Subject: Robot vacuum with a mop pad

Hello,

We sell floor-care products under our own label and want a robot vacuum with a mop pad, for homes with hard floors, rugs and pets. A contract manufacturer will build 150,000 a year. The works cost, without the dock, should stay under €95.

The robot must pass under furniture with 110 mm of clearance. Its body and its turning circle must stay within 360 mm; soft bristles may reach further. It should cross 16 mm door sills, travel at 0.25 m/s or more, map rooms in the dark and never go down the stairs. Dry, it may weigh 3.2 kg.

We want 13 kPa of suction, sweeping that reaches at least 30 mm past the body into corners, and a wiped path at least 220 mm wide. It should hold 0.25 L of dust and 0.2 L of water.

It is rated at 75 W and uses our standard pack: 14.4 V, 3.2 Ah, 71 x 38 x 38 mm. That should last 30 minutes at full power. Owners must be able to change the pack with a screwdriver and clear hair from the brushes without tools. Expect half an hour of use a day for four years. IEC 60335-2-2 applies.

It must fit our existing dock, which guides robots in by infrared. The dock has two sprung pins, 46 mm apart about the centre of the robot's tail and 31 mm above the floor, supplying 19 V. Its emptying nozzle is 36 mm wide and 17 mm high, centred 60 mm to the robot's left, with its lower edge 26 mm above the floor.

The manufacturer is a general appliance maker. It works sheet metal, die castings, turned parts, plastics and rubber, assembles electronics, and has the usual suppliers of motors, springs, textiles, bearings and sensors.

Regards,
Product management, floor care

---

**A round body, because it has to turn**

A square body would allow a wider brush, but its corners swing out. Within a 360 mm turning circle such a body can be only 360 / √2 = 255 mm wide. The brush module and a wheel well on each side already take 265 mm. A round body 320 mm across, with its wheels 4 mm behind the centre, turns within 328 mm.

The pack and main board go in front and the brush in the middle, between the wheels. The fan and pump go in the tail, with the water tank beneath them. The top deck is 79 mm high.

**Seeing in the dark**

A camera would keep the robot at about 80 mm, but it cannot map an unlit room. A bought lidar in a turret can, and it brings the height to 96 mm, which the 110 mm limit allows. A line laser in the nose looks for low obstacles.

Three infrared eyes watch for stairs. They sit about 38 mm ahead of the caster roller and the drive wheels. At 0.3 m/s, with 17 N on the tyres and a friction of 0.5, a robot of 3.04 kg, its tank full, stops in about 16 mm. That leaves 22 mm, or 73 ms, to react. Just after reversing, the roller points forward, 19 mm behind its eye, so the robot must then start slowly.

The bumper only senses. The robot carries 0.5 x 3.04 x 0.3² = 0.14 J, while 3 N over 3 mm of travel absorbs 0.009 J. Its stops take the rest.

**Wheels that stay down on a sill**

With the caster on a 16 mm sill and the mop's tail on the floor, a fixed wheel would hang 16 x 153 / 262 = 9 mm in the air. Each wheel therefore swings on an arm that lets it drop 25 mm.

A tension spring pulls with about 8 N at 49 mm above the pivot. The axle is 50.5 mm behind the pivot, so the tyre gets about 8 N, plus some of the arm's own weight. I count on 8.5 N a tyre; the caster and mop carry the rest of the 27 N. At full drop the tyre force falls to an estimated 3.6 N.

On a sill the arm soon meets its upper stop, and a tyre may have to lift half the robot, 13.5 N. Over a 16 mm edge a 66 mm tyre then needs 13.5 x 28.3 = 380 N mm, for which a peak of 0.4 N m would only just do. With a full tank, half the robot is 3.04 x 9.81 / 2 = 14.9 N, which needs 14.9 x 28.3 = 422 N mm, and 0.4 N m would fall short. At the 3.2 kg allowed dry it would be 3.44 x 9.81 / 2 = 16.9 N, or 478 N mm. The wheel drives therefore peak at 0.5 N m. Smooth rubber would slip on so steep an edge, so the tyre has 2 mm lugs.

**Fitting 54:1 into a slim arm**

A 370-size brushed motor drives each wheel. Brushless motors would last longer, but each needs a three-phase driver, and the cost aim decides against them.

Three equal stages would need 53-tooth wheels against 14-tooth pinions, more than 27 mm across at module 0.5. The arm is 26.4 mm wide inside. Four stages fit: three of 14:38 and one of 10:27.

At 80% efficiency the peak asks 0.5 / 54 / 0.8 = 11.6 mN m of a motor rated at 8 mN m (5 W at 6,000 rpm), so it is a short overload. I count on 18 mN m per ampere and 0.05 A for the motor's own friction, which makes 0.7 A, the board's limit. The winding then makes (11.6 / 8)² = 2.1 times its rated heat. But a tyre is up the edge after 28 mm, or 0.3 s at 0.1 m/s, and the controller ends the overload after 2 s. Running at the rated 0.2 N m takes 4.6 mN m.

At 0.5 N m the last gear pushes with about 53 N and overhangs the bearings, which puts about 125 N on the outer one. Two 684 ball bearings carry the 4 mm steel axle.

Along the pitch circle that push is 49 N, which bends the last stage's teeth at about 49 / (4.2 x 0.75 x 0.31) = 50 MPa. The stage before it comes to about 19.5 / (2.4 x 0.5 x 0.31) = 52 MPa. Moist nylon yields at about 45 MPa and acetal at about 65 MPa, so the gears of both stages are acetal.

**A brush that follows the floor**

The roller, its motor and its gears share one housing, which swings on two trunnions 41 mm ahead of the roller. Seven degrees of lift raises the roller 5 mm over a rug. A silicone bellows joins the moving throat to the fixed bin.

The gears give 6.2:1. At 90% efficiency the 0.14 N m peak needs 25 mN m from a motor rated at about 13 mN m. That is for jams only, and the board limits the current. The normal 0.05 N m needs 9 mN m.

A side brush at the right of the nose reaches 68 mm from its axis, and 38 mm past the rim.

**Dust above, water below**

A bin with a flat floor above the brush would hold about 0.22 L. Stepping it down behind the brush brings it to about 0.3 L.

The fan is a bought 13 kPa blower. It is brushless, because four years of use is 730 hours and brushes wear quickly at 35,000 rpm. The dock empties the bin through a silicone flap. The fan's suction holds the flap shut with 13 kPa x 28 x 11 mm = 4 N.

A wick fed by gravity would keep wetting the floor under a parked robot. Instead the tank is closed, and a small pump lets in air; the same volume of water drips through two nozzles. The pump stays in the robot, so the tank can be rinsed. The cloth is 251 mm wide, and its front ears turn up at 32 degrees to ride over edges.

**What 150,000 a year does to the shapes**

Nearly every rigid piece that is not bought is injection moulded. ABS makes the chassis and covers, with walls mostly of 2 to 3 mm. Glass-filled nylon holds the wheel gears' centres. The wheel and brush gears mesh nylon with acetal at four of their seven stages.

The chassis needs no slides: its bosses stand square to the deck and its rooms open downward. Screws into plastic form their own threads, which saves inserts. Seals are compression-moulded silicone or die-cut foam. The drive axles are cold headed, the contacts stamped.

**Wires, building and service**

Each lead to the main board has its own socket. Leads for the fan, pump and contacts run along the right of the bin; those for the tank switch and rear receiver run along the left. Leads to the wheel arms and brush motor flex near their pivots.

Assembly starts with the chassis. The air duct is welded on, then the floor sensors, caster, brush and wheel modules go in from below. Springs, switches, pump, fan, the other sensors, board and lidar follow from above. The bellows, bin, lid, bumper and top shell close the top, and the bottom cover closes the underside. The roller, guard, side brush, pack and mop go in last.

The guard unclips to free the roller. The side brush pulls off, and the caster roller can be prised out.

**Check against the brief**

- Height 96 mm; body 320 mm, turning circle 328 mm: met.
- Dry mass: 2.8 kg estimated, met if the estimate holds.
- Speed 0.3 m/s: the motors' rating gives 100 / 54 x 0.207 = 0.38 m/s, against 0.25 asked; met.
- Sills: by the sums above the peak of 0.5 N m is enough with a full tank, and only just enough at the full weight allowed. Torque and grip are to be tested. The caster's axle is only 12.5 mm up, so its fork must slide over the edge; that push must be worked out, and the fork reshaped if the tyres can't give it.
- Mapping in the dark: the sensors suit it; to be tested.
- Rugs: the mop can't lift, so while it is on, the carpet sensor must keep the robot off them. Whether that will do is a question for the buyer.
- Stairs: to be tested. No eye looks backward, so the robot may reverse only over floor it has just crossed.
- Suction: the fan is rated at 13 kPa, with no reserve; leakage is to be tested, and a stronger fan chosen if suction falls short.
- Corner reach 38 mm (at least 30) and wiped path 251 mm (at least 220): met.
- Dust about 0.28 L, clear of the filter and the lid's finger wells, and water 0.24 L, against 0.25 and 0.2 L: met.
- Power: the ratings of the fan, motors, pump and lidar add up to 77 W before the boards, but the wheels and roller normally run below theirs; 75 W is to be tested.
- Running time: 46 Wh / 75 W = 37 minutes with a new pack, met if the 75 W holds; an aged one that has lost a fifth gives 29.5 minutes, a miss. When to change it must be worked out from the cells' data and tested.
- Pack: it fits its room of 73 x 40 x 40 mm, behind a hatch with four screws; met.
- Hair: both brushes come out without tools, met.
- Dock: contacts (46 mm apart, 31 mm up) and port (60 mm to the left, 26 mm up) lie where it needs them. The port narrows to about 34 mm at its top, so the nozzle must butt against it; if the buyer says that it enters, the duct and the top shell's notch must be widened. The seal and docking are to be tested.
- Four years' life: to be tested, above all on the brushed motors and the wheels' last gears, where acetal runs on acetal.
- IEC 60335-2-2: to be tested.
- Cost: not costed; the parts must be priced against the €95 before release. Brushed drives, moulded gears and thread-forming screws serve it.

Weak spots remain. The wheel modules and caster fork come out only with the top shell off. Without the tank, the arms rest on their upper stops. The roller and side brush have no speed sensor, so a jam shows only as motor current.

design.py (build123d, millimetres) builds the pieces and their assembly, and ends with product, the parts list, where each made piece names the folder of its shop programs. Part 1 of 4:

FILE: design.py
"""Robot vacuum with a mop pad. The nose points to -y and the robot's left side is +x. Bearings round the body count from the nose toward the left."""

import functools
import math

from build123d import *


# Moulding
WALL, HUMP_WALL, DRAFT, SEAM = 2, 2.5, 1, 0.3
THIN_BLEND, BLEND, DECK_BLEND = 0.8, 1, 1.3  # radii in inside corners, half the wall
SHUT_OFF = 3  # draft of an edge along which the mould's halves close on each other
SMALL, LARGE = 2.2, 2.9  # thread-forming screws
PILOT, CLEAR, HEAD, BOSS = {SMALL: 1.7, LARGE: 2.3}, {SMALL: 2.5, LARGE: 3.2}, {SMALL: 4.6, LARGE: 6.4}, {SMALL: 5, LARGE: 6.4}

# Body
FRONT_R, REAR_R = 160, 157
BELLY, NOSE, BAND = 10, 18.5, 21  # heights of the underside, of the ramp's lip and of the rim band
DECK, DECK_TOP, ROOF, TOP, HEIGHT = 23, 26, 76, 79, 96
NOSE_RAMP_R, SIDE_RAMP_R, STEP_R, BAND_R, WING_R = 96, 126, 140, 147.8, 154.2
NOSE_RAMP_ARC, SIDE_RAMP_ARC, BUMPER_ARC, TONGUE_ARC, BAND_ARC = 48, 73.5, 95, 98.5, 101.7
SHELL_TOWERS, TOWER_TOP = [(82, -108), (-82, -108), (116, 62), (-116, 62), (14, 138)], 64

# Underside; a screw is (x, y, height of its head's seat)
COVER_SCREWS = [(63.5, -108.5, 19.2), (-63.5, -108.5, 19.2), (-70.5, -19.5, 12.6), (88, -16.5, 12.6), (141, 7.5, BAND), (-141, 7.5, BAND)]
WHEEL_COVER_SCREWS = [(74.5, -59, 12.6), (88, -25.5, 12.6), (134, -54.5, BAND)]
HATCH_SCREWS = [(-37, -81, 12.6), (8, -81, 12.6), (-53.5, -20.5, 12.6), (3, -20.5, 12.6)]
SEAT = 1.7  # plastic under a screw's head
HATCH, HATCH_R, LABEL = (-66, 15, -92.5, -14), 95, (-63, 12, -77, -24.5)
WHEEL_COVER = (68, -64.7, -21.2)  # inner, front and rear edge
COVER_GATES = [(HATCH[1], -53), (WHEEL_COVER[0], -45.5), (-WHEEL_COVER[0], -45.5)]
WELL_X, WELL_Y = (92.5, 111.5, 115.7, 132.6), (-42.4, -32.3, 24, 40)
CLIFF_R, CLIFF_BEARINGS, CLIFF_WINDOW, CLIFF_TOP = 144.3, (0, 76.4, -76.4), (21, 6), 33.4
CARPET_EYE, CARPET_EYE_D = (-42.5, -95.5), 9.5
SPEAKER, SPEAKER_D, SPEAKER_HOLE_PITCH = (-75, -32.5), 13, 2
SPEAKER_LEAD, PLUG_HOLE, CLIFF_LEAD = (-73, -32.5), 7, (-10.6, -3.9, -2.1, 2.1)  # the wire ways pass a 3-way PicoBlade plug, 5.5 x 3.2
BLANK_PAD = (27, 55.5, -123.5, -103)
SCOOP_Y, SCOOP_R = 31.6, 13

# Bumper
BUMPER_FOOT, BUMPER_TOP, BUMPER_WALL, BUMPER_TRAVEL = 21.9, 75.7, 2.5, 3
STRIP_R, STRIP_SCREW_R, STRIP_SCREW_SEAT = (146, 158.6), 154.5, 20.4
STRIP_SCREW_BEARINGS = [side * a for a in (10, 30.7, 56.5, 86) for side in (1, -1)]
GUIDE_X, GUIDE_Y, GUIDE_THICK = 141, -7.5, 3.5  # tip, front face and thickness of the lugs that guide the bumper
NOSE_TONGUE, NOSE_TONGUE_Z = (3, -148.4), (35.4, 40)  # thickness and tip of the tongue about which the bumper swings
SWING_AT, BUMPER_SWING, SIDE_PLAY = 2, 0.8, 2.6  # a blow on the flank drives the nose back so far, and turns the bumper by so many degrees
LASER_WINDOW, WALL_WINDOW = (-34, 34, 42, 60), (-21, -7, 43, 53)
LEVER_PIVOT, LEVER_TIP_X, LEVER_Z, LEVER_THICK = (34, -136), 62, 39, 6
LEVER_SPRING_X, LEVER_SPRING_Y, LEVER_SPRING_D, LEVER_SPRING_WIRE = 53.5, (-137, -124), 5, 0.45
LEVER_TAIL, SWITCH_HOLES, SWITCH_REACH, SWITCH_THICK, SWITCH_TRAVEL = 20, 9.5, 9.9, 6.4, 2  # subminiature microswitch 19.8 x 6.4, held 0.8 past its click

# Drive wheels; in an arm's own frame x runs rearward from the axle, y up and z outward from the case's inner face
AXLE, TYRE_D, TYRE_WIDTH, TYRE_LUGS, LUG_HEIGHT, RIM_D = (4, 33), 66, 17, 22, 2, 56
ARM_X, ARM_WIDTH, ARM_R, ARM_WALL, ARM_RISE = 112.5, 16, 14.8, 1.6, 5
ARM_PIVOT, ARM_LIFT, ARM_DROP, PIVOT_EARS = (-46.5, 18), 1, 27, ((83, 87.7), (114.4, 119))
HORN_Y, HORN_TOP, HORN_THICK, SPRING_Z, SPRING_END_Y, SPRING_D, SPRING_WIRE = (-52, -45), 70.5, 2.5, 67, 34, 7.3, 0.7
WHEEL_STAGES = [(14, 38, 0.5), (14, 38, 0.5), (14, 38, 0.5), (10, 27, 0.75)]  # pinion, wheel, module
WHEEL_LAYERS, GEAR_FACE, LAST_FACE, GEAR_BORE, SHIFT, BACKLASH = (1.9, 4.6, 7.3, 10), 2.4, 4.2, 2.15, 0.3, 0.12
WHEEL_MOTOR = (24.4, 30.8, 2, 3, 17)  # 370 size: can, length, shaft, thread, hole spacing
COLLAR, AXLE_D, AXLE_HEAD, AXLE_SQUARE, AXLE_GROOVE, END_PLAY, PIVOT_BORE = 11.5, 4, (6, 2.5), (3, 0.45), 2.3, 0.3, 3.1
LID_PIN_HOLE, LID_PIN_SLOT = 2.05, 0.4  # a slot is so much longer than it is wide
PIN_GATE, AXLE_GATE, GATE_RELIEF, THRUST_D = (2.75, 1.1), (6, 2.2), 0.4, 3.6  # a gear's gate: radius, diameter; the relief that its vestige runs in, and the land beside it
AXLE_TIP_D = 2.85  # under the square's flats
AXLE_HEAD_Z, HUB_FACE, GEAR_PIN_Z, GEAR_RECESS, SHAFT_FLAT = WHEEL_LAYERS[3] + LAST_FACE - AXLE_HEAD[1], -0.5 - TYRE_WIDTH, 0.7, 1.5, 0.3
ARM_ROOF, TYRE_ROOF, DROP_SWITCH, DROP_SWITCH_PEG, HORN_MAGNET_Z, MAGNET = 54, 68, (121.4, -36, 59.5), 7.8, 62, (4, 2)

# Caster
CASTER, CASTER_TRAIL, CASTER_RECESS, FORK_D, CASTER_ROLLER = (0, -115.5), 10, 47, 43, (25, 22)
FORK_TOP, CASTER_ROOF, CASTER_SOCKET_TOP = 30, 33, 45
STEM_D, STEM_FOOT, STEM_HEAD, STEM_GROOVE = 4, FORK_TOP - 2.4, (6.4, 1.4), 3.2
CASTER_AXLE, CASTER_THROAT = 32, 2.6  # the axle snaps into its seats, so that the roller can be prised out and cleaned

# Side brush
SIDE_BRUSH, SIDE_HUB_D, DISH_R, DISH_TOP, SIDE_BEARING = (-97, -86.5), 23, 34.5, 19, -36
SLEEVE_SPREAD, SLEEVE_D, SLEEVE_END, SLEEVE_Z, TUFT_REACH, TUFT_WIDTH = 8, 6.4, 18, 10, 68, 13
SIDE_MOTOR_LUGS, SIDE_LUG_Z, PRONG_ROOT = [(-116, -74), (-78, -76)], 33, 25.5  # the shaft is slit up to this height
TUFT_BEND, TUFT_PRESS = 36, 0.2  # the bristles meet the floor so far from their sleeve, and are drawn so far into it

# Main brush
ROLLER, ROLLER_X, ROLLER_LENGTH, ROLLER_R, SLEEVE_R, ROLLER_ROWS = (31, 19), -1.2, 139, 19, 12, 4
BLADE_TWIST, BRISTLE_TWIST, ROLLER_TURN = (-60, -30), (-42, 15), 17  # bearing of a row at its middle and at its ends
ROW_TUFTS, TUFT_PITCH, TUFT_HOLE, TUFT_DEPTH, BRISTLE_R, CORE_D, CORE_BORE = 34, 3.6, 2, 4.5, 19.2, 18.8, 12.4
GUARD, GUARD_FRAME, MOUTH, GUARD_RIBS = (-83, 83, 4.8, 62.5), (-76, 71, 10.6, 54.6), (-70, 67.7, 15.4, 45), (-24.8, 22.4)
GUARD_Z, GUARD_TOP, SOLE_Z = 6, 7.8, 2
CATCHES, CATCH_WIDTH, LIP_PEGS, LIP_PADS, LIP_Y = (-48, 42), 20, (-62.5, -22.5, 18.5, 59.5), (-42.5, 38.5), 49.5
FRONT_HOOKS, TUNNEL_R, TUNNEL_X = (-35, 50), 20.3, (-79, 69.5)
FLOAT_PIVOT, FLOAT_ARMS, FLOAT_SINK, FLOAT_LIFT, TRUNNION_D = (-10, 18), (-60, 21), 1, 7, 4.2
LEAF_SPAN, LEAF_Y, CATCH_BAR, CATCH_BITE = 24, (62.6, 63.6), (63.9, 65.4, 11.4), 1  # a catch's leaf spring, 3.5 N/mm; front, rear and top of its bar
BRUSH_STAGES, BRUSH_RISE, BRUSH_CASE_X = [(11, 34, 0.6), (14, 32, 0.6), (32, 28, 0.6)], 28, (71.5, 81.5)
BRUSH_MOTOR = (27.7, 37.8, 2.3, 2.5, 16)  # 385 size: can, length, shaft, thread, hole spacing
BRUSH_CASE_SCREWS, BRUSH_PIN_X, IDLER_HUB, IDLER_HUB_D = [(-12, 50.2), (8.6, 15.3)], 70.7, 3, 6.1
THROAT, THROAT_TOP, BRUSH_ROOF = (27, 22, 30, 45), 44.5, 47  # half widths at front and rear, front, rear

# Bin, fan and ducts
BIN, BIN_STEP, BIN_TOP, BIN_WALL, BIN_LID, BAY_X, BAY_FRONT = (89.3, 15.9, 83.5), (57, 50.7), 73.6, 2, 1.8, 89.7, 15
FILTER, EMPTYING_PORT, CHANNEL, DUCT_INLET = (-72, 28, 32, 66), (46, 74, 29, 40), (42, 78), (-44.7, 24, 34)
DUCT_X, DUCT_FRONT, DUCT_TOP, FOAM, SEAL_WIDTH = 86, 84.9, 46, 3, 4  # the bin's seals are soft foam, 10 kPa, in a gap of 2.2
BIN_RIM, BIN_GASKET, BIN_HINGE, BIN_HINGE_X, KNUCKLE, BIN_OPEN = 72.6, 1.5, (86.3, 73), 68, (4.8, 8, 16), 100  # knuckle: diameter, width, pin
PIN_SEAT, PIN_EYE = 1.98, 2.2  # a 2 mm pin is pressed into the one and turns in the other
BIN_CATCH, CATCH_LEG, BIN_BITE, BIN_GRIP = (11, 62.5), (4.6, 1.3), 0.8, (14, 31, 50, 76, 12)  # ledge: width, height; a finger well: x, x, y, y, depth
WEDGE_X, WEDGE_FLAT, WEDGE_RAMP, BIN_MAGNET, BIN_MAGNET_AT, BIN_SWITCH = 57, 3, 8, (6, 3), (-37, 57), (-29.2, 8.5, 53)
INLET_PEGS, FLAP_PEGS, PEG_D, PEG_HEAD, FLAP_THICK = (-25, -15, -5, 5, 15, 25), (-9, 9), 2, (3.6, 0.7), 1  # from a flap's middle
BIN_GATE = (0, 70)  # under the bin's floor, over a dimple in the deck
FLAP_PANEL = 1.9  # the emptying flap is this thick over its window
FAN, FAN_D, FAN_Z, FAN_LUGS, FAN_LUG_Z = (-25, 119), 60, (48, 65.5), [(-60, 122), (-9, 148.5)], 54
EXHAUST, DUCT_SCREWS, VENTS, VENT_Z = (40, 86, 89, 113), [(14, 118), (90.5, 108)], range(46, 83, 5), (49, 64)
HOOD_WALL = 1.4  # at its foot
LID, LID_HINGE, LID_OPEN, LID_PIN_D, LID_TAIL, LID_MAGNETS = (89.5, 6), (93, 73.6), 100, 4.5, (3.2, 5, 16), [(20, 11), (-20, 11)]  # tail: width, depth, length
LID_SCOOP, SCOOP_FLOOR = (-76, -44, -16), 68  # a fingertip slides down it and under the lid's edge

# Mop
CLOTH_X, CLOTH_NOTCH_X, CLOTH_Y, EAR_R, CLOTH_THICK, TAPE_THICK = 125.5, 89.3, (49.3, 73), 5, 3, 0.6
BAY_EDGE, PLATE_FRONT, PLATE_Z, CLOTH_HEM = 64.7, 65.9, (3, 5.4), 1.2
EAR_BEND, EAR_RAMP, EAR_BEND_R, EAR_ROOF, PLATE_NOSE = 65, 32, 6, 14.6, (6.6, 7.6)  # the ears rise to the belly, and lift the mop over sills
PLATE_INSET, NOSE_END = 0.8, 92
TANK_X, TANK_FRONT, TANK_TOP, TANK_WALL, TANK_FLANK = 122.5, 66.5, 22.7, 1.5, [(117, 85), (102, 93)]
PRONG_X, PRONG_TIP, PRONG_FOOT, RAIL_PLAY = 112.5, 29, 17.5, 0.3
LATCH_ROOT, LATCH_Y, LATCH_THICK, LATCH_FOOT, LATCH_BITE, LATCH_TAB, WING_GAP = 68.5, 86.5, 1.6, 12, 1.7, (112, 96, 107), 0.8
FILLER, NOZZLES, AIR_PORT, PUMP, PUMP_LUGS = (0, 112), [(-45, 92), (45, 92)], (-110, 78.6), (-71, 102), [(-80, 116), (-69, 116)]
TAPE, TAPES, EAR_TAPE, EDGE_TAPE, EDGE_TAPE_Y = (30, 8), [(-45, 132), (45, 132)], (107.4, 5.6), (220, 10), 80
TANK_SWITCH = (99, 78, 29.5)

# Electrics
BATTERY, BATTERY_PLUG = (-61, 10, -70, -32, 14, 52), (-24, -24.5)  # 2 x 2 cells 18650 in a sleeve
BATTERY_LEAD, BATTERY_WAY = (-45, -24.5), (-50.3, -37.3, -27.8, -16.5)  # it passes a 3-way JST VH plug
BOARD, BOARD_Z, BOARD_THICK, BOARD_SCREWS = (72, -130, -77, 12), 51, 1.6, [(66, -84), (-66, -84), (62, -118), (-62, -118)]
KEYS, KEY_PITCH, KEY_D, KEY_BOARD, KEY_BOARD_Z, KEY_SCREWS, KEY_SOCKET_Y = (0, -108), 18, 11, (58, 24), 65, 24, -7
KEY_SWITCH, KEY_PLAY, KEY_PROUD = 5, 0.3, 0.8  # tact switch C&K PTS645SH50, 6 x 6 x 5, 0.25 of travel
PIN_PITCH = {"VH": 3.96, "PH": 2, "signal": 1.25}  # JST VH 10 A, JST PH 2 A, Molex PicoBlade 1 A
SOCKETS = {  # place on the main board, turn, series and pins; each lead has a socket of its own
    "battery": (-55, -83, 0, "VH", 3), "fan": (-38.5, -83, 0, "VH", 4), "dock": (-25, -81.5, 0, "PH", 2), "pump": (-17.5, -81, 0, "signal", 2),
    "carpet": (-11, -81, 0, "signal", 3), "bin": (-4, -81, 0, "signal", 3), "lidar": (39, -87.5, 0, "signal", 5), "tail": (48, -88.5, 0, "signal", 4),
    "roller": (52.5, -81.5, 0, "PH", 2), "tank": (59.8, -82.2, 90, "signal", 3),
    "left wheel": (68, -95.5, 90, "PH", 5), "left drop": (68.5, -106, 90, "signal", 3), "left cliff": (68.5, -112.7, 90, "signal", 3),
    "right wheel": (-68, -95.5, 90, "PH", 5), "right drop": (-68.5, -106, 90, "signal", 3), "right cliff": (-68.5, -112.7, 90, "signal", 3),
    "side brush": (-62.5, -108, 90, "PH", 2), "wall": (-37.5, -126.5, 0, "signal", 3), "speaker": (26, -126.5, 0, "signal", 2),
    "front cliff": (-28, -126.5, 0, "signal", 3), "left bumper": (46, -126.5, 0, "signal", 2), "right bumper": (-46, -126.5, 0, "signal", 2),
    "laser": (14, -126.5, 0, "signal", 4), "keys": (-8, -126.5, 0, "signal", 4)}
TAIL_EYE, TAIL_EYE_Z, TAIL_EYE_PITCH, TAIL_EYE_PEG = (0, 149.3), 62, 13, 5  # infrared receivers by which it backs on to its dock
LIDAR, LIDAR_Z, LIDAR_HEAD_D, LIDAR_MOTOR, BELT_Z, LIDAR_LUG_THICK = (0, -38), 60, 58, (50, -10), 72, 3.5
LIDAR_LUGS, CAP_R, COLLAR_TOP, PILLAR_R, PILLAR_BEARINGS = [(-27, -27), (27, -32), (-27, 27), (0, 37.5)], 39, 82, 33.5, (60, 180, 300)
LASER_LUGS, LASER_Z, WALL_SENSOR, WALL_SENSOR_Z = [(14, -131), (-14, -131)], 42, (-140, -14), 42
CONTACT_BEARINGS, CONTACT_SCREW_R, CONTACT_Z, CONTACT_WIDTH, CONTACT_THICK = (171.5, 188.5), 148.7, 35.5, 12, 0.5
CONTACT_TAIL, CONTACT_REACH, CONTACT_DROP, CONTACT_BEND = 3.6, 7.9, 9.5, 1


# Sketches

def polar(r, bearing):
    return r * math.sin(math.radians(bearing)), -r * math.cos(math.radians(bearing))


def facing_up(face):
    return -face if face.normal_at().Z < 0 else face


def outline(*corners):
    """A polygon; a corner's third number rounds it."""
    edges, ends = [], []
    for before, corner, after in zip(corners[-1:] + corners, corners, corners[1:] + corners[:1]):
        p, r = Vector(*corner[:2]), corner[2] if len(corner) > 2 else 0
        a, b = (Vector(*before[:2]) - p).normalized(), (Vector(*after[:2]) - p).normalized()
        half = math.radians(a.get_angle(b)) / 2
        ends.append((p + a * (r / math.tan(half)), p + b * (r / math.tan(half))))
        if r:
            edges.append(Edge.make_three_point_arc(ends[-1][0], p + (a + b).normalized() * (r / math.sin(half) - r), ends[-1][1]))
    edges += [Edge.make_line(p[1], q[0]) for p, q in zip(ends, ends[1:] + ends[:1]) if (p[1] - q[0]).length > 1e-6]
    return facing_up(Face(Wire(edges)))


def rect(x0, x1, y0, y1, r=0):
    return outline((x0, y0, r), (x1, y0, r), (x1, y1, r), (x0, y1, r))


def grown(box, by):
    return box[0] - by, box[1] + by, box[2] - by, box[3] + by


def disc(d, x=0, y=0):
    return Face(Wire.make_circle(d / 2, Plane((x, y, 0))))


def discs(d, points):
    return [disc(d, *p[:2]) for p in points]


def square(side, r=0):
    return rect(-side / 2, side / 2, -side / 2, side / 2, r)


def hexagon(across_flats):
    return outline(*(polar(across_flats / math.sqrt(3), 30 + 60 * k) for k in range(6)))


def band(*circles):
    """The outline that a belt takes round circles (x, y, r), given anticlockwise."""
    runs = []
    for (x0, y0, r0), (x1, y1, r1) in zip(circles, circles[1:] + circles[:1]):
        a = math.atan2(y1 - y0, x1 - x0) - math.acos((r0 - r1) / math.hypot(x1 - x0, y1 - y0))
        runs.append((a, Vector(x0 + r0 * math.cos(a), y0 + r0 * math.sin(a)), Vector(x1 + r1 * math.cos(a), y1 + r1 * math.sin(a))))
    edges = []
    for (x, y, r), (a, _, p), (b, q, end) in zip(circles, runs[-1:] + runs, runs):
        middle = a + (b - a) % math.tau / 2
        edges += [Edge.make_three_point_arc(p, (x + r * math.cos(middle), y + r * math.sin(middle)), q)] if r else []
        edges.append(Edge.make_line(q, end))
    return facing_up(Face(Wire(edges)))


def slot(a, b, d):
    return band((*a, d / 2), (*b, d / 2))


def sector(r0, r1, a0, a1):
    arcs = [Edge.make_three_point_arc(*(polar(r, a) for a in (a0, (a0 + a1) / 2, a1))) for r in (r0, r1) if r]
    return facing_up(Face(Wire(arcs + [Edge.make_line(polar(r0, a), polar(r1, a)) for a in (a0, a1)])))


def flat(shapes):
    return [s for item in shapes for s in flat(item)] if isinstance(shapes, (list, tuple)) else [shapes]


def both(*shapes):
    """On the left side and on the right."""
    return [s for shape in flat(shapes) for s in (shape, shape.mirror(Plane.YZ) if shape.solids() else facing_up(shape.face().mirror(Plane.YZ)))]


def teeth(count, module, shift):
    """Involute teeth of 20 degrees, one of them on the x axis."""
    pressure, pitch = math.radians(20), module * count / 2
    base, root, tip = pitch * math.cos(pressure), pitch - module * (1.25 - shift), pitch + module * (0.95 + shift)
    involute = lambda a: math.tan(a) - a
    half = lambda r: (math.pi / 2 + 2 * shift * math.tan(pressure) - BACKLASH / 2 / module) / count + involute(pressure) - involute(math.acos(min(base / r, 1)))
    start, edges = max(base, root), []
    for k in range(count):
        at = lambda r, side, k=k: (r * math.cos(k * math.tau / count + side * half(r)), r * math.sin(k * math.tau / count + side * half(r)))
        for side in (-1, 1):
            edges.append(Edge.make_three_point_arc(at(start, side), at(0.6 * start + 0.4 * tip, side), at(tip, side)))
            edges += [Edge.make_line(at(root, side), at(start, side))] if start > root else []
        edges += [Edge.make_line(at(tip, -1), at(tip, 1)), Edge.make_line(at(root, 1), at(root, -1, k + 1))]
    return Face(Wire(edges))


def train(output, rise, stages):
    """Centre and turn of each gear, from the motor's pinion to the output; the motor lies ahead of the output and above it."""
    reach = sum((pinion + wheel) * module / 2 for pinion, wheel, module in stages)
    gears, turn = [], 0
    for pinion, wheel, module in [*stages, (0, 1, 0)]:
        gears.append((output[0] - reach * math.cos(math.radians(rise)), output[1] + reach * math.sin(math.radians(rise)), turn - rise))
        reach, turn = reach - (pinion + wheel) * module / 2, 180 + 180 / wheel - turn * pinion / wheel
    return gears


def beside(point, rise, along, across):
    """A point so far along a gear train and so far above it."""
    c, s = math.cos(math.radians(rise)), math.sin(math.radians(rise))
    return point[0] + along * c + across * s, point[1] - along * s + across * c


# Features

def drawn(sketch, z0, z1, draft=DRAFT, edge=0):
    """A sketch extruded from z0 to z1; it narrows on its way by the draft, and its far edge is rounded by edge."""
    solids = []
    for face in (f for shape in flat(sketch) for f in shape.faces()):
        solid = Solid.extrude(Pos(0, 0, z0) * face, (0, 0, z1 - z0))
        if draft:
            solid = solid.draft([f for f in solid.faces() if abs(f.normal_at().Z) < 0.5], Plane((0, 0, z0), z_dir=(0, 0, z1 - z0)), draft)
        if edge:
            solid = solid.fillet(edge, solid.edges().filter_by_position(Axis.Z, z1 - 1e-3, z1 + 1e-3))
        solids.append(solid)
    return solids[0] if len(solids) == 1 else solids


def sideways(sketch, x0, x1):
    """A sketch in y and z, extruded across the robot."""
    return Solid.extrude(Plane.YZ.offset(x0) * sketch, (x1 - x0, 0, 0))


def fin(sketch, x, width, foot, draft=0.6):
    """A sketch in y and z, so wide across the robot at its foot and drafted upward."""
    return sideways(sketch, x - width, x + width) & drawn(rect(x - width / 2, x + width / 2, -200, 200), foot, foot + 20, draft)


def lengthways(sketch, y0, y1):
    """A sketch in x and z, extruded along the robot."""
    return Solid.extrude(Plane.XZ.offset(-y0) * sketch, (0, y1 - y0, 0))


def turned(*profile, arc=(180, 540), at=(0, 0)):
    """A profile in radius and height, revolved between two bearings."""
    section = Rot(0, 0, arc[0] - 90) * (Plane.XZ * (profile[0] if len(profile) == 1 else outline(*profile)))
    return Pos(*at) * Solid.revolve(section, arc[1] - arc[0], Axis.Z)


def pad(sketch, z0, z1, draft=DRAFT):
    add(drawn(sketch, z0, z1, draft))


def pocket(sketch, z0, z1, draft=DRAFT, edge=0):
    add(drawn(sketch, z0, z1, draft, edge), mode=Mode.SUBTRACT)


def cut(*solids):
    add(flat(solids), mode=Mode.SUBTRACT)


def trim(solid):
    add(solid, mode=Mode.INTERSECT)


def blend(piece, radius, x=None, y=None, z=None, least=0):
    """Rounds the piece's sharp inside corners: all, or those within the bounds (from, to) or at the height given, and longer than least."""
    bounds = [(-math.inf, math.inf) if b is None else b if isinstance(b, tuple) else (b, b) for b in (x, y, z)]
    meeting = {}
    for face in piece.faces():
        for edge in face.edges():
            meeting.setdefault(edge, []).append(face)
    within = lambda edge: all(low - 0.01 < v < high + 0.01 for t in (0, 0.5, 1) for v, (low, high) in zip(edge @ t, bounds))
    hollow = lambda edge, a, b: a.normal_at(edge @ 0.5).cross(b.normal_at(edge @ 0.5)).dot(edge % 0.5) < -0.5
    fillet([edge for edge, faces in meeting.items() if len(faces) == 2 and edge.length > least and within(edge) and hollow(edge, *faces)], radius)


def pilots(points, size, z0, z1):
    """Cored holes for thread-forming screws, with a lead-in at z0."""
    r, way = PILOT[size] / 2, math.copysign(1, z1 - z0)
    tip = [(r, z0 + 7 * way), (r - 0.1, z1)] if abs(z1 - z0) > 8 else [(r, z1)]
    return [turned((0, z0), (r + 0.3, z0), (r, z0 + 0.3 * way), *tip, (0, z1), at=p[:2]) for p in points]


def thrust_boss(d, z0, z1, at):
    """A gear runs against its narrow tip."""
    return turned((0, z0), (d / 2, z0), (d / 2 - 0.1, z1 - 0.8), (THRUST_D / 2 + 0.1, z1 - 0.5), (THRUST_D / 2, z1), (0, z1), at=at)


WHEEL_TRAIN, BRUSH_TRAIN = train((0, 0), ARM_RISE, WHEEL_STAGES), train(ROLLER, BRUSH_RISE, BRUSH_STAGES)
WHEEL_MOTOR_SCREWS = [beside(WHEEL_TRAIN[0], ARM_RISE, 0, side * WHEEL_MOTOR[4] / 2) for side in (1, -1)]
BRUSH_MOTOR_SCREWS = [beside(BRUSH_TRAIN[0], BRUSH_RISE, 0, side * BRUSH_MOTOR[4] / 2) for side in (1, -1)]
ARM_SCREWS = [beside(WHEEL_TRAIN[0], ARM_RISE, along, across) for along, across in ((19.5, -12), (19.5, 12), (45.5, -12), (45.5, 12))]
ARM_HINGE, LID_Z = (ARM_PIVOT[0] - AXLE[0], ARM_PIVOT[1] - AXLE[1]), ARM_WIDTH - 1.5
SPRING_X, LEVER_POST_TOP = ARM_X + LID_Z + HORN_THICK / 2, LEVER_Z + LEVER_THICK / 2 + 0.2
BUMP_SWITCH = (LEVER_PIVOT[0] + 1.2 + SWITCH_REACH, LEVER_PIVOT[1] + LEVER_TAIL, LEVER_Z - SWITCH_THICK / 2)
LIDAR_POSTS = [(LIDAR[0] + x, LIDAR[1] + y) for x, y in LIDAR_LUGS]
PILLARS = [(LIDAR[0] + polar(PILLAR_R, a)[0], LIDAR[1] + polar(PILLAR_R, a)[1]) for a in PILLAR_BEARINGS]
CONTACT_SCREWS, STRIP_SCREWS = [polar(CONTACT_SCREW_R, a) for a in CONTACT_BEARINGS], [polar(STRIP_SCREW_R, a) for a in STRIP_SCREW_BEARINGS]
WHEEL_COVER_BOTH = [(side * x, y, z) for side in (1, -1) for x, y, z in WHEEL_COVER_SCREWS]
UNDER_SCREWS = [(*s, LARGE) for s in COVER_SCREWS] + [(*s, SMALL) for s in WHEEL_COVER_BOTH + HATCH_SCREWS]
KEY_BOSSES, KEY_PLACES = ([(KEYS[0] + side * x, KEYS[1]) for side in (1, -1)] for x in (KEY_SCREWS, KEY_PITCH / 2))
SWITCH_SCREWS, SWITCH_PEGS = ([(side * BUMP_SWITCH[0], BUMP_SWITCH[1] + way * SWITCH_HOLES / 2) for side in (1, -1)] for way in (1, -1))
DROP_SCREWS, DROP_PEGS = ([(side * DROP_SWITCH[0], DROP_SWITCH[1] + along) for side in (1, -1)] for along in (0, DROP_SWITCH_PEG))
BIN_SWITCH_PEG, TANK_MAGNET = (BIN_SWITCH[0] - DROP_SWITCH_PEG, BIN_SWITCH[1]), (TANK_SWITCH[0], TANK_SWITCH[1] + DROP_SWITCH_PEG)
TAIL_LENSES, LATCH_TIP = [(side * TAIL_EYE_PITCH / 2, TAIL_EYE_Z + 4.5) for side in (1, -1)], TANK_X + WING_GAP + LATCH_BITE
PLUG_SCREW, HORN_MAGNET = (BATTERY_PLUG[0], BATTERY_PLUG[1] + 6.5), (sum(HORN_Y) / 2 - AXLE[0], HORN_MAGNET_Z - AXLE[1])


# Underside

def cliff_outline(by, bearing=0):
    """A cliff window's oval, grown all round."""
    length, width = CLIFF_WINDOW
    return Rot(0, 0, bearing) * slot(((width - length) / 2, -CLIFF_R), ((length - width) / 2, -CLIFF_R), width + 2 * by)


def ramp(foot, half_arc, lift):
    return turned((foot, 0), (FRONT_R, 0), (FRONT_R, NOSE + lift), (STEP_R, NOSE + lift), (foot, BELLY + lift), arc=(-half_arc, half_arc))


@functools.cache
def belly(w):
    """The body below the deck, less a wall of w."""
    with BuildPart() as body:
        add(turned((0, BELLY + w), (SIDE_RAMP_R + 1, BELLY + w), (WING_R - w, NOSE + 1 + w), (WING_R - w + 0.1, DECK + w), (0, DECK + w)))
        cut(ramp(SIDE_RAMP_R, SIDE_RAMP_ARC + w / 2, w))
        cut(ramp(NOSE_RAMP_R, NOSE_RAMP_ARC + w / 2, w))
        # Shallow bays beside the caster, each with a blank pad
        x0, x1, y0, y1 = BLANK_PAD
        bay = outline((x1 + 1 + w, y1 + 1 + w, 5), (x1 + 1 + w, -150), (11 - w, -150), (x0 - 1 - w, -120), (x0 - 1 - w, y1 + 1 + w, 5))
        cut(both(drawn(bay, 0, 30, 0) & ramp(NOSE_RAMP_R, 40, w + 1.2)))
        if not w:
            cut(both(drawn(rect(*BLANK_PAD, 4), 0, 30, 0) & ramp(NOSE_RAMP_R, 40, 1.7)))
        # Rim band, under which the bumper's strip slides
        lobe = Rot(0, 0, 45) * outline((-24 + w, -132), (-11 + w, -144.6 + w, 10), (11 - w, -144.6 + w, 10), (24 - w, -132))
        eye = outline((131 - w, -48 - w), (150, -52 - w), (150, -20 + w), (139.5 - w, -18 + w), (134.8 - w, -36 + w), (131 - w, -36 + w))
        pocket(sector(STEP_R - w, FRONT_R + 5, -BAND_ARC - w * 0.4, BAND_ARC + w * 0.4).cut(*both(lobe)).fuse(*both(eye)), BELLY, BAND + 3 * w, 0.6)
        pocket(sector(BAND_R, FRONT_R + 5, -BAND_ARC, BAND_ARC).cut(*(cliff_outline(2.5, a) for a in CLIFF_BEARINGS)), 0, 30, 0)
        # Dishes for the side brush
        rim = Edge.make_tangent_arc((13, DISH_TOP + w), (1, 0), (DISH_R + 1, BELLY + w - 1))
        bowl = Face(Wire([rim, *Wire.make_polygon([rim @ 1, (DISH_R + 1, 0), (0, 0), (0, DISH_TOP + w), rim @ 0], close=False).edges()]))
        cut(both(turned(bowl, at=SIDE_BRUSH)))
        # Recesses into which the mop's ears rise
        pocket(both(rect(CLOTH_NOTCH_X - 0.3 - 0.85 * w, CLOTH_X + 0.4 + w, CLOTH_Y[0] - 0.6 - w, 170)), 0, EAR_ROOF + w, 0.6)
        # Finger scoop at the roller's free end
        cut(sideways(disc(2 * (SCOOP_R + w), SCOOP_Y, 0), -WELL_X[0] - 3, GUARD[0] + 3))
    return body.part


def boss_foot(seat):
    return DECK if seat >= BAND else seat + SEAT


@functools.cache
def underside():
    """The skin from which the bottom cover, the wheel covers and the hatch are cut."""
    inner_x, arm_x, hub_x, outer_x = WELL_X
    arm_y, tyre_y, hub_y, rear_y = WELL_Y
    well = outline((inner_x, tyre_y, 2), (arm_x, tyre_y, 1), (arm_x, arm_y), (outer_x, arm_y), (outer_x, hub_y, 3), (hub_x, hub_y, 3), (hub_x, rear_y, 2), (inner_x, rear_y, 6))
    with BuildPart() as room:
        add(belly(WALL))
        cut([drawn(disc(HEAD[size] + 3, x, y), 9, boss_foot(z) + 9 * (z >= BAND)) for x, y, z, size in UNDER_SCREWS])
        pocket(disc(CASTER_RECESS + 4.4, *CASTER) & rect(-40, 40, -150, HATCH[2] - 3), 9, 30)
        pocket(rect(-TANK_X - 3.5, TANK_X + 3.5, BAY_EDGE - 2.7, 170), 9, 30)
    with BuildPart() as skin:
        add(belly(0))
        cut(room.part)
        pocket(both(well), 0, 30, 0)
        pocket(disc(CASTER_RECESS + 0.4, *CASTER), 9, 30)
        pocket([disc(CARPET_EYE_D, *CARPET_EYE), disc(13, *SIDE_BRUSH), *discs(2, [(143, -17), (-143, -17)])], 0, 30, 0)
        pocket([cliff_outline(0.1, a) for a in CLIFF_BEARINGS], 0, 30, 0)
        pocket([cliff_outline(1.1, a) for a in CLIFF_BEARINGS], 0, BAND + 0.6, 0)
        pocket(disc(24.8, -SIDE_BRUSH[0], SIDE_BRUSH[1]) - disc(22.8, -SIDE_BRUSH[0], SIDE_BRUSH[1]), 15, DISH_TOP + 0.8, 0)
        cut([drawn(disc(HEAD[size] + 0.2, x, y), z - 9, z) for x, y, z, size in UNDER_SCREWS])
        pocket([disc(CLEAR[size], x, y) for x, y, z, size in UNDER_SCREWS], 0, 30, 0)
    return skin.part


def hatch_outline(by):
    return rect(*grown(HATCH, by), 1) & disc(2 * (HATCH_R + by))


def wheel_cover_outline(by):
    x, front, rear = WHEEL_COVER
    return outline((x - by, front - by, 8), (FRONT_R, front - by), (FRONT_R, -60 + by), (129 + by, -50.5 + by), (129 + by, rear + by), (x - by, rear + by, 13))


@functools.cache
def make_bottom_cover():
    with BuildPart() as cover:
        add(underside())
        pocket([hatch_outline(SEAM / 2), *both(wheel_cover_outline(SEAM / 2))], 0, 30, 0)
        pocket(rect(-12, 12, HATCH[2] - 4, HATCH[2] + 3), 0, 30, 0)
        pocket(rect(*grown(GUARD, 0.5)[:3], 100), 0, 30, 0)
        pocket(rect(-TANK_X - WING_GAP, TANK_X + WING_GAP, BAY_EDGE - 0.3, 170), 9, 30)
        # The walls' ends lean beside the caster and the guard, and the seams clear the gates of the hatch and the wheel covers
        pocket([rect(-15, 15, HATCH[2] - 9, HATCH[2] + 3), rect(*grown(GUARD, 1.2)[:2], GUARD[3] - 3, 100)], DECK + 0.1, BELLY + WALL, SHUT_OFF)
        pocket([rect(x - SEAM - 0.1, x + SEAM + 0.1, y - 3.5, y + 3.5) for x, y in COVER_GATES], 0, 30, 0)
        # Channels for the tank's prongs, with flared mouths
        inner, outer, floor = PRONG_X - RAIL_PLAY, TANK_X + RAIL_PLAY, PRONG_FOOT - 0.2
        pad(both(rect(inner - 2.2, inner + 0.1, WELL_Y[3] + 1, BAY_EDGE - 1.5), rect(outer - 0.1, outer + 2.2, PRONG_TIP + 3, BAY_EDGE - 1.5)), BELLY + 1, DECK, 0.6)
        pad(both([rect(inner - 1, outer + 1, y, y + 1.8) for y in (WELL_Y[3] + 2, BAY_EDGE - 9)]), BELLY + 1, floor, 0.6)
        pocket(both(outline((inner, 0), (outer, 0), (outer, BAY_EDGE - 5), (outer + 0.7, BAY_EDGE), (outer + 0.7, 70), (inner - 1, 70), (inner, BAY_EDGE - 5))), DECK + 1, floor, 0.6)
        # Notches behind whose square ends the tank's barbs catch
        pocket(both(rect(TANK_X, LATCH_TIP + 0.4, LATCH_Y - 9, LATCH_Y + 0.03)), 0, 30, 0)
        # A rib backs the strip between the hatch and the right wheel cover
        pad(rect(0.5 - WHEEL_COVER[0], HATCH[0] - 0.2, WHEEL_COVER[1] - 6, WHEEL_COVER[2] - 3), BELLY + 1, DECK, 0.6)
        # Ribs that close the brush module's saddles
        pad([rect(x - 2.5, x + 2.5, FLOAT_PIVOT[0] - 1, FLOAT_PIVOT[0] + 1) for x in FLOAT_ARMS], BELLY + 1, FLOAT_PIVOT[1] - TRUNNION_D / 2 - 0.1)
        trim(belly(0))
        blend(cover, THIN_BLEND, y=(WELL_Y[3], BAY_EDGE), z=BELLY + WALL, least=3)
        blend(cover, THIN_BLEND, y=(WELL_Y[3], BAY_EDGE), z=EAR_ROOF + WALL, least=11)
    return cover.part


@functools.cache
def make_battery_hatch():
    with BuildPart() as hatch:
        add(underside())
        trim(drawn(hatch_outline(-SEAM / 2), 0, 30, 0))
        pocket(rect(*LABEL, 2) & disc(2 * HATCH_R - 5), 9, BELLY + 0.5, 0)
    return hatch.part


def wheel_cover_blank(side):
    y, z = ARM_PIVOT
    with BuildPart() as cover:
        add(underside())
        trim(drawn(wheel_cover_outline(-SEAM / 2), 0, 30, 0))
        # Ears for the arm's pivot pin, and a rib between them
        ear = band((y - 8, BELLY + 1.5, 0), (y + 3.6, BELLY + 1.5, 0), (y, z, 3.3))
        add([drawn(rect(x0, x1, y - 9, y + 5), BELLY + 1, 30) & sideways(ear, 70, 130) for x0, x1 in PIVOT_EARS])
        pad(rect(PIVOT_EARS[0][0] + 1, PIVOT_EARS[1][1] - 1, y - 6, y - 4.2), BELLY + 1.5, z - 1)
        blend(cover, THIN_BLEND, x=(PIVOT_EARS[0][0] - 1, PIVOT_EARS[1][0] + 1), y=(y - 4.3, y + 5), least=1)
        trim(belly(0))
        if side < 0:
            mirror(about=Plane.YZ, mode=Mode.REPLACE)
            rows = [(SPEAKER_HOLE_PITCH * (i + j % 2 / 2), SPEAKER_HOLE_PITCH * j * 0.87) for i in range(-3, 3) for j in range(-2, 3)]
            pocket([disc(1, SPEAKER[0] + u, SPEAKER[1] + v) for u, v in rows if math.hypot(u, v) < 4.2], 0, 30, 0)
    return cover.part


def pivot_bore(side):
    return sideways(disc(2.95, *ARM_PIVOT), 0, side * (PIVOT_EARS[1][1] + 0.5))


@functools.cache
def make_wheel_cover(side):
    with BuildPart() as cover:
        add(wheel_cover_blank(side))
        cut(pivot_bore(side))
    return cover.part


def make_left_wheel_cover():
    return make_wheel_cover(1)


def make_right_wheel_cover():
    return make_wheel_cover(-1)


def make_cliff_window():
    with BuildPart() as window:
        pad(Pos(0, CLIFF_R) * cliff_outline(0), 0, -1.4, 0)
        pad(Pos(0, CLIFF_R) * cliff_outline(0.7), 0, 1.2, 0)
    return window.part


# Chassis: one deck that carries everything

def throat_outline(by):
    front, rear, y0, y1 = THROAT
    r = 3 + by
    return band((3 - front, y0 + 3, r), (front - 3, y0 + 3, r), (rear - 3, y1 - 3, r), (3 - rear, y1 - 3, r))


def tyre_hump(w):
    arch = outline((-33 - w, 0), (42 + w, 0), (41 + w, TYRE_ROOF + w, 30 + w), (-32 - w, TYRE_ROOF + w, 30 + w))
    hump = (drawn(rect(BAY_X + HUMP_WALL - w, 115 + w, -50, 60), DECK_TOP if w else DECK - 1, 80) & sideways(arch, 80, 130)).solid()
    return hump if w else hump.fillet(DECK_BLEND, [edge for edge in hump.edges() if edge.geom_type == GeomType.ELLIPSE])


def horn_stop():
    """Where the horn meets the end of its slot at full drop."""
    drop = math.radians(ARM_DROP)
    return ARM_PIVOT[0] + (HORN_Y[1] - ARM_PIVOT[0] + (ARM_ROOF + HUMP_WALL - ARM_PIVOT[1]) * math.sin(drop)) / math.cos(drop)


def swung(point, pivot, angle):
    """Where a point in y and z lies once it has turned about a pivot; what is behind the pivot rises."""
    a, u, v = math.radians(angle), point[0] - pivot[0], point[1] - pivot[1]
    return pivot[0] + u * math.cos(a) - v * math.sin(a), pivot[1] + u * math.sin(a) + v * math.cos(a)

@functools.cache
def make_chassis():
    w, rim_top = HUMP_WALL, 34
    towers = [(*p, BOARD_Z, LARGE) for p in BOARD_SCREWS] + [(*p, LIDAR_Z, LARGE) for p in LIDAR_POSTS[1:]]
    towers += [(*TAIL_EYE, TAIL_EYE_Z, SMALL)] + [(*p, FAN_LUG_Z, LARGE) for p in FAN_LUGS] + [(*p, DUCT_TOP - w, LARGE) for p in DUCT_SCREWS] + [(*WALL_SENSOR, WALL_SENSOR_Z, SMALL)]
    bosses = [(*p, DECK_TOP, SIDE_LUG_Z) for p in SIDE_MOTOR_LUGS + PUMP_LUGS] + [(*p, DECK_TOP, CONTACT_Z) for p in CONTACT_SCREWS]
    bosses += [(*p, CASTER_ROOF + 1, LASER_Z) for p in LASER_LUGS]
    levers = [(side * LEVER_PIVOT[0], LEVER_PIVOT[1]) for side in (1, -1)]
    with BuildPart() as chassis:
        pad(disc(2 * FRONT_R), DECK, DECK_TOP, 0)
        # Rim walls, and the tall ribs that brace them
        pad(sector(BAND_R - 3.9, BAND_R - 0.4, -30, 30), DECK_TOP, rim_top)
        pad(both(sector(BAND_R - 3.9, BAND_R - 0.4, 29, 58), sector(BAND_R - 3.9, BAND_R - 0.4, 95, BAND_ARC + 0.3)), DECK_TOP, 72)
        pad([sector(WING_R - 4, WING_R - 0.5, 104, 135), sector(WING_R - 4, WING_R - 0.5, 198, 256)], DECK_TOP, 72)
        pad(both(rect(BAY_X + 2, 144, 48.5, 51.1), rect(BAY_X + 2, 134, 70.5, 73.1)), DECK_TOP, 55)
        # Humps over the tyres, the arms, the brush, the battery and the caster
        add(both(tyre_hump(w)))
        pad(both(rect(107.7, 131.5 + w, -65.5 - w, 24.5 + w, 8)), DECK_TOP, ARM_ROOF + w)
        pad(both(rect(BAY_X + 3, 115, -62.5 - w, -24)), DECK_TOP, ARM_ROOF + w)
        pad(rect(-BAY_X - 1.5, BAY_X + 1.5, 4 - w, 54.5 + w), DECK_TOP, BRUSH_ROOF + w)
        pad([rect(*grown(BATTERY, 1.5 + w), 5)], DECK_TOP, BATTERY[5] + w)
        # Walls of the bin's bay
        pad(both(rect(BAY_X, BAY_X + 3.7, BAY_FRONT - 3.4, LID_HINGE[0] + 7.7)), DECK_TOP, ROOF)
        pad(rect(-BAY_X - 2, BAY_X + 2, BAY_FRONT - 2.8, BAY_FRONT), BRUSH_ROOF + 1, ROOF)
        blend(chassis, DECK_BLEND, least=4)
        pad(disc(CASTER_RECESS + 2 * w, *CASTER), DECK_TOP, CASTER_ROOF + w)
        blend(chassis, BLEND, x=(-30, 30), y=(CASTER[1] - 27, CASTER[1] + 27))
        # Spring anchors, low ribs, the sill under the filter, and towers
        pad(both(rect(SPRING_X - 1.8, SPRING_X + 1.8, SPRING_END_Y - 0.6, SPRING_END_Y + 16.5)), DECK_TOP, SPRING_Z + 4)
        pad([*both(outline((24, -101), (74.2, -101), (74.2, -66), (72.4, -66), (72.4, -99.2), (24, -99.2))), rect(12, 74, -67.8, -66), rect(-64, 25, -16, -14.2)], DECK_TOP, 32)
        pad(rect(DUCT_INLET[0] + 0.4, DUCT_INLET[1] - 0.4, DUCT_FRONT, DUCT_FRONT + w), DECK_TOP, DUCT_INLET[2])
        pad(discs(11.6, SHELL_TOWERS), DECK_TOP, TOWER_TOP)
        add([drawn(disc(BOSS[size] + (top - DECK_TOP) * 0.03, x, y), DECK_TOP, top) for x, y, top, size in towers])
        blend(chassis, THIN_BLEND, z=DECK_TOP, least=13)
        # The deck reaches out behind each notch of the bumper's strip
        lobes = [sector(100, 152.9, a - 7.5, a + 7.5) for a in (*CLIFF_BEARINGS, 45, -45)]
        trim(drawn(disc(2 * BAND_R).fuse(sector(100, WING_R, BAND_ARC + 1.5, 358.5 - BAND_ARC), *lobes), 0, TOP, 0))
        # Humps over the cliff sensors
        pad([cliff_outline(2.9, a) for a in CLIFF_BEARINGS], DECK_TOP, CLIFF_TOP + 1.6)
        pad(both(outline((132, -45), (138, -45), (141, -22), (132, -22))) + [rect(-11, 11, -143, -135)], DECK_TOP, CLIFF_TOP + 1.2)
        # Ribs that carry the bin and hold it against its seals
        pad(both(rect(64, 66, BAY_FRONT + 3, 52)), BRUSH_ROOF + 1, BIN_STEP[1], 0)
        lean = math.tan(math.radians(DRAFT))
        for y, foot, seat in ((BIN[1], BRUSH_ROOF + 1, BIN_STEP[1]), (BIN_STEP[0], DECK_TOP - 1, DECK_TOP)):
            face = lambda z: y + (BIN_TOP - z) * lean - 0.03
            knee, top = seat + WEDGE_FLAT, seat + WEDGE_FLAT + WEDGE_RAMP
            wedge = outline((y - 2.3, foot), (face(seat), foot), (face(seat) - 0.05, knee), (face(seat) - 1.7, top), (y - 2.3, top))
            add(both(fin(wedge, WEDGE_X, 2.2, foot)))
        # The wall is notched for the bin's catch, and carries a ledge that ends the lid's finger scoop
        pocket(rect(-BIN_CATCH[0] / 2 - 6, BIN_CATCH[0] / 2 + 6, BAY_FRONT - 4, BAY_FRONT + 1), ROOF + 1, BIN_CATCH[1] - 4.5)
        x0, x1, _ = LID_SCOOP
        pad(rect(x0 - 2.5, x1 + 2.5, LID[1] - 0.3, BAY_FRONT - 1.5), BRUSH_ROOF + 1, ROOF - 0.3)
        pocket(rect(x0, x1, 0, BAY_FRONT - 2.2), ROOF, SCOOP_FLOOR)
        # Stops for the lid's tails, and seats for its magnets
        stop_top = LID_HINGE[1] - LID_TAIL[2] + 2.4
        pad(both(rect(DUCT_X + 0.1, BAY_X + 2, DUCT_FRONT, LID_HINGE[0] - LID_TAIL[1] + (stop_top - DECK_TOP) * math.tan(math.radians(DRAFT)) - 0.05)), DECK_TOP, stop_top)
        pad(discs(7.6, LID_MAGNETS), BRUSH_ROOF + 1, ROOF)
        # Notches for the springs, the bumper's guides and nose stops, cradles for the bumper springs
        pocket(both(rect(SPRING_X - 3, SPRING_X + 3, SPRING_END_Y + 3.2, SPRING_END_Y + 5.4)), SPRING_Z + 5, SPRING_Z - SPRING_WIRE / 2)
        guide_rear = GUIDE_Y + GUIDE_THICK + 2 * SWING_AT + 1
        guide = rect(GUIDE_X - SIDE_PLAY - 2.5, BAND_R - 0.7, GUIDE_Y - 2.5, guide_rear + 2.5) - rect(GUIDE_X - SIDE_PLAY, 150, GUIDE_Y, guide_rear)
        pad(both(guide), DECK_TOP, 32, 0)
        pad(both(rect(NOSE_TONGUE[0] / 2 + 0.1, NOSE_TONGUE[0] / 2 + 2.4, -152.6, NOSE_TONGUE[1] + 4)), DECK_TOP, NOSE_TONGUE_Z[1], 0.6)
        pad(both(Rot(0, 0, 17) * rect(-1.2, 1.2, -153.6, -146)), DECK, rim_top - 1)
        x, y = LEVER_SPRING_X, LEVER_SPRING_Y[1]
        pad(both(rect(x - 4.3, x + 4.3, y - 5, y + 2) - rect(x - 2.4, x + 2.4, y - 6, y - 0.2)), DECK_TOP, LEVER_Z + 3.5)
        # Bosses and posts
        add([drawn(disc(BOSS[SMALL] + 0.3, x, y), foot, top) for x, y, foot, top in bosses])
        pad(disc(BOSS[LARGE], *LIDAR_POSTS[0]), BATTERY[5] + 1, LIDAR_Z)
        pad(discs(4.8, SWITCH_SCREWS + SWITCH_PEGS), DECK_TOP, BUMP_SWITCH[2])
        pad(discs(2.2, SWITCH_PEGS), BUMP_SWITCH[2], BUMP_SWITCH[2] + 3, 0)
        pad(discs(4.8, DROP_SCREWS) + discs(2.2, DROP_PEGS), ARM_ROOF + 1, DROP_SWITCH[2])
        for (x, y, z), peg_at, foot in ((BIN_SWITCH, BIN_SWITCH_PEG, BRUSH_ROOF + 1), (TANK_SWITCH, TANK_MAGNET, DECK_TOP)):
            pad([disc(4.8, x, y), disc(2.2, *peg_at)], foot, z)
        pad(rect(TAIL_EYE[0] + 1.5, TAIL_EYE[0] + TAIL_EYE_PEG + 1.5, TAIL_EYE[1] - 1.2, TAIL_EYE[1] + 1.2), DECK_TOP, TAIL_EYE_Z, 0.6)
        pad(rect(TAIL_EYE[0] + TAIL_EYE_PEG - 1, TAIL_EYE[0] + TAIL_EYE_PEG + 1, TAIL_EYE[1] - 0.7, TAIL_EYE[1] + 0.7), TAIL_EYE_Z, TAIL_EYE_Z + 1.5, 0)
        pad(disc(BOSS[SMALL], *PLUG_SCREW), DECK_TOP, DECK_TOP + 3.5)
        # Ribs behind the charging contacts, and a fence that keeps the cables off the right spring
        pad([Rot(0, 0, a) * rect(-1.2, 1.2, CONTACT_THICK + 0.1 - CONTACT_SCREW_R - CONTACT_REACH, -CONTACT_SCREW_R - 1.5) for a in CONTACT_BEARINGS], DECK, CONTACT_Z - 1.5)
        pad(rect(-111, -109.2, -2, 11), TYRE_ROOF + 1, ROOF - 0.5)
        pad(discs(7, levers), DECK_TOP, LEVER_Z - LEVER_THICK / 2 - 0.1)
        pad(discs(4.6, levers), LEVER_Z - LEVER_THICK, LEVER_POST_TOP, 0)
        pad(disc(8.4, *CASTER), CASTER_ROOF + 1, CASTER_SOCKET_TOP)
        add([drawn(disc(BOSS[size], x, y), DECK_TOP, z + 11) for x, y, z, size in UNDER_SCREWS if z > 15])
        # Rooms that open downward
        cut(both(tyre_hump(0)))
        pocket(both(rect(110, 131.5, -65.5, 24.5, 6)), DECK - 1, ARM_ROOF, edge=DECK_BLEND)
        pocket(rect(-BAY_X, BAY_X, 4, 54.5, 2), DECK - 1, BRUSH_ROOF, edge=DECK_BLEND)
        pocket(rect(*grown(BATTERY, 1.5), 3), DECK - 1, BATTERY[5], edge=BLEND)
        pocket(disc(CASTER_RECESS - 0.3, *CASTER), DECK - 1, CASTER_ROOF, edge=DECK_BLEND)
        pocket([cliff_outline(1.15, a) for a in CLIFF_BEARINGS], DECK - 1, CLIFF_TOP)
        pocket([*both(outline((134, -37), (138, -37), (139, -24.5), (134, -24.5))), *discs(3.4, levers)], DECK - 1, 31)
        pocket(discs(7.4, SHELL_TOWERS), DECK - 1, TOWER_TOP - 2)
        cut([drawn(disc(BOSS[size] - 2.6, x, y), DECK - 1, top - 9) for x, y, top, size in towers])
        pocket(discs(4.4, LID_MAGNETS), BRUSH_ROOF - 1, ROOF - 2 * MAGNET[1])
        pocket(rect(x0, x1, LID[1] + 2.1, BAY_FRONT - 2.6), BRUSH_ROOF - 1, SCOOP_FLOOR - WALL)
        # Windows for the motors, the horns, the air and the wires
        pocket(both(outline((77.3, -62.5, 2), (113, -62.5), (113, -26.3), (91, -26.3), (91, -30), (77.3, -30, 2))), DECK - 1, ARM_ROOF)
        pocket(both(rect(84, BAY_X + 8.5, -71, -23.4)), 80, DECK_TOP, SHUT_OFF)
        pocket(outline((28, -27), (84.3, -27), (84.3, -14.7), (85.6, -14.7), (86.7, -11), (86.7, 13), (28, 13)), DECK - 1, BIN_STEP[1], SHUT_OFF)
        pocket(both(rect(SPRING_X - 1.8, SPRING_X + 1.8, HORN_Y[0] - 1.3, horn_stop())), ARM_ROOF - 1, 60, 0)
        pocket(throat_outline(4.4), BRUSH_ROOF - 1, 60, 0)
        pocket([Rot(0, 0, a) * Pos(0, -CLIFF_R) * rect(*CLIFF_LEAD, 0.5) for a in CLIFF_BEARINGS], CLIFF_TOP - 1, CLIFF_TOP + 2, 0)
        pocket([disc(12, *SIDE_BRUSH), *discs(PLUG_HOLE, (CARPET_EYE, SPEAKER_LEAD)), disc(4, *AIR_PORT), rect(*BATTERY_WAY, 1)], DECK - 1, DECK_TOP + 1, 0)
        pocket(disc(9.4, *AIR_PORT), DECK - 1, DECK + 1.5, 0)
        pocket(disc(7, *BIN_GATE), DECK_TOP, DECK_TOP - 0.6)
        (y, z), r = LID_HINGE, LID_PIN_D / 2 + 0.1
        cut(both(sideways(band((y + r + 0.1, TOP, 0), (y - r - 0.1, TOP, 0), (y, z, r)), BAY_X - 1, BAY_X + 5)))
        pocket(discs(MAGNET[0] + 0.1, LID_MAGNETS), ROOF - MAGNET[1], TOP, 0)
        # Below the deck: bosses, the carpet sensor's socket, saddles and stops
        add([drawn(disc(BOSS[size], x, y), DECK, boss_foot(z)) for x, y, z, size in UNDER_SCREWS if z < BAND])
        pad(disc(12.6, *CARPET_EYE), DECK, 16)
        pocket(disc(9.3, *CARPET_EYE), 15, DECK, 0)
        y, z = FLOAT_PIVOT
        pad([rect(x + side * 4.9 - 1.4, x + side * 4.9 + 1.4, y - 4.4, y + 4.4) for x in FLOAT_ARMS for side in (1, -1)], DECK, z - 2.5)
        cut([sideways(band((y - 2.4, z - 3, 0), (y + 2.4, z - 3, 0), (y, z, TRUNNION_D / 2 + 0.1)), x - 7, x + 7) for x in FLOAT_ARMS])
        pad(both(rect(117, 127, AXLE[0] - 1, AXLE[0] + 1)), ARM_ROOF + 1, swung(AXLE, ARM_PIVOT, ARM_LIFT)[1] + ARM_R + 0.1)
        pad([rect(x - 1, x + 1, ROLLER[0] - 5, ROLLER[0] + 5) for x in (-55, 55)], BRUSH_ROOF + 1, swung(ROLLER, FLOAT_PIVOT, FLOAT_LIFT)[1] + TUNNEL_R + WALL, 0)
        # Holes for screws and the caster's stem
        cut([pilots([(x, y)], size, boss_foot(z), z + 12) for x, y, z, size in UNDER_SCREWS if z > 15])
        cut([pilots([(x, y)], size, boss_foot(z), DECK + 0.6) for x, y, z, size in UNDER_SCREWS if z < 15])
        cut([pilots([(x, y)], size, top, top - 10) for x, y, top, size in towers], pilots(LIDAR_POSTS[:1], LARGE, LIDAR_Z, BATTERY[5] + 1.3))
        cut([pilots([(x, y)], SMALL, top, top - 8.3) for x, y, foot, top in bosses], pilots(SWITCH_SCREWS, SMALL, BUMP_SWITCH[2], BUMP_SWITCH[2] - 8.5))
        cut(pilots(DROP_SCREWS, SMALL, DROP_SWITCH[2], ARM_ROOF - 1), pilots([PLUG_SCREW], SMALL, DECK, DECK_TOP + 4))
        cut(pilots(levers, SMALL, LEVER_POST_TOP, 32.4), pilots([BIN_SWITCH], SMALL, BIN_SWITCH[2], BRUSH_ROOF + 0.8), pilots([TANK_SWITCH], SMALL, TANK_SWITCH[2], DECK + 1.2))
        pocket([*discs(CLEAR[LARGE], SHELL_TOWERS), disc(STEM_D + 0.2, *CASTER)], CASTER_ROOF - 1, 70, 0)
    return chassis.part


# Top shell, lid and turret

def lid_gap():
    """How far behind the hinge the shell's edge lies, clear of the open lid."""
    return (TOP - LID_HINGE[1]) * math.tan(math.radians(LID_OPEN / 2)) + 0.5


def lid_scoop(w):
    """A dish that deepens toward the lid's edge, grown by a wall of w."""
    x0, x1, y = LID_SCOOP
    slope = outline((y - 1.6 * w - 1.5, TOP + 1), (LID[1] - 5.5 - 0.3 * w, SCOOP_FLOOR - w, 8 + w), (LID[1] + 1, SCOOP_FLOOR - w), (LID[1] + 1, TOP + 1))
    return sideways(slope, x0 - 5, x1 + 5) & drawn(rect(x0 - w - 0.2, x1 + w + 0.2, y - 9, LID[1] - SEAM if w else LID[1] + 9), ROOF + 0.5 if w else TOP + 0.5, 60, SHUT_OFF)
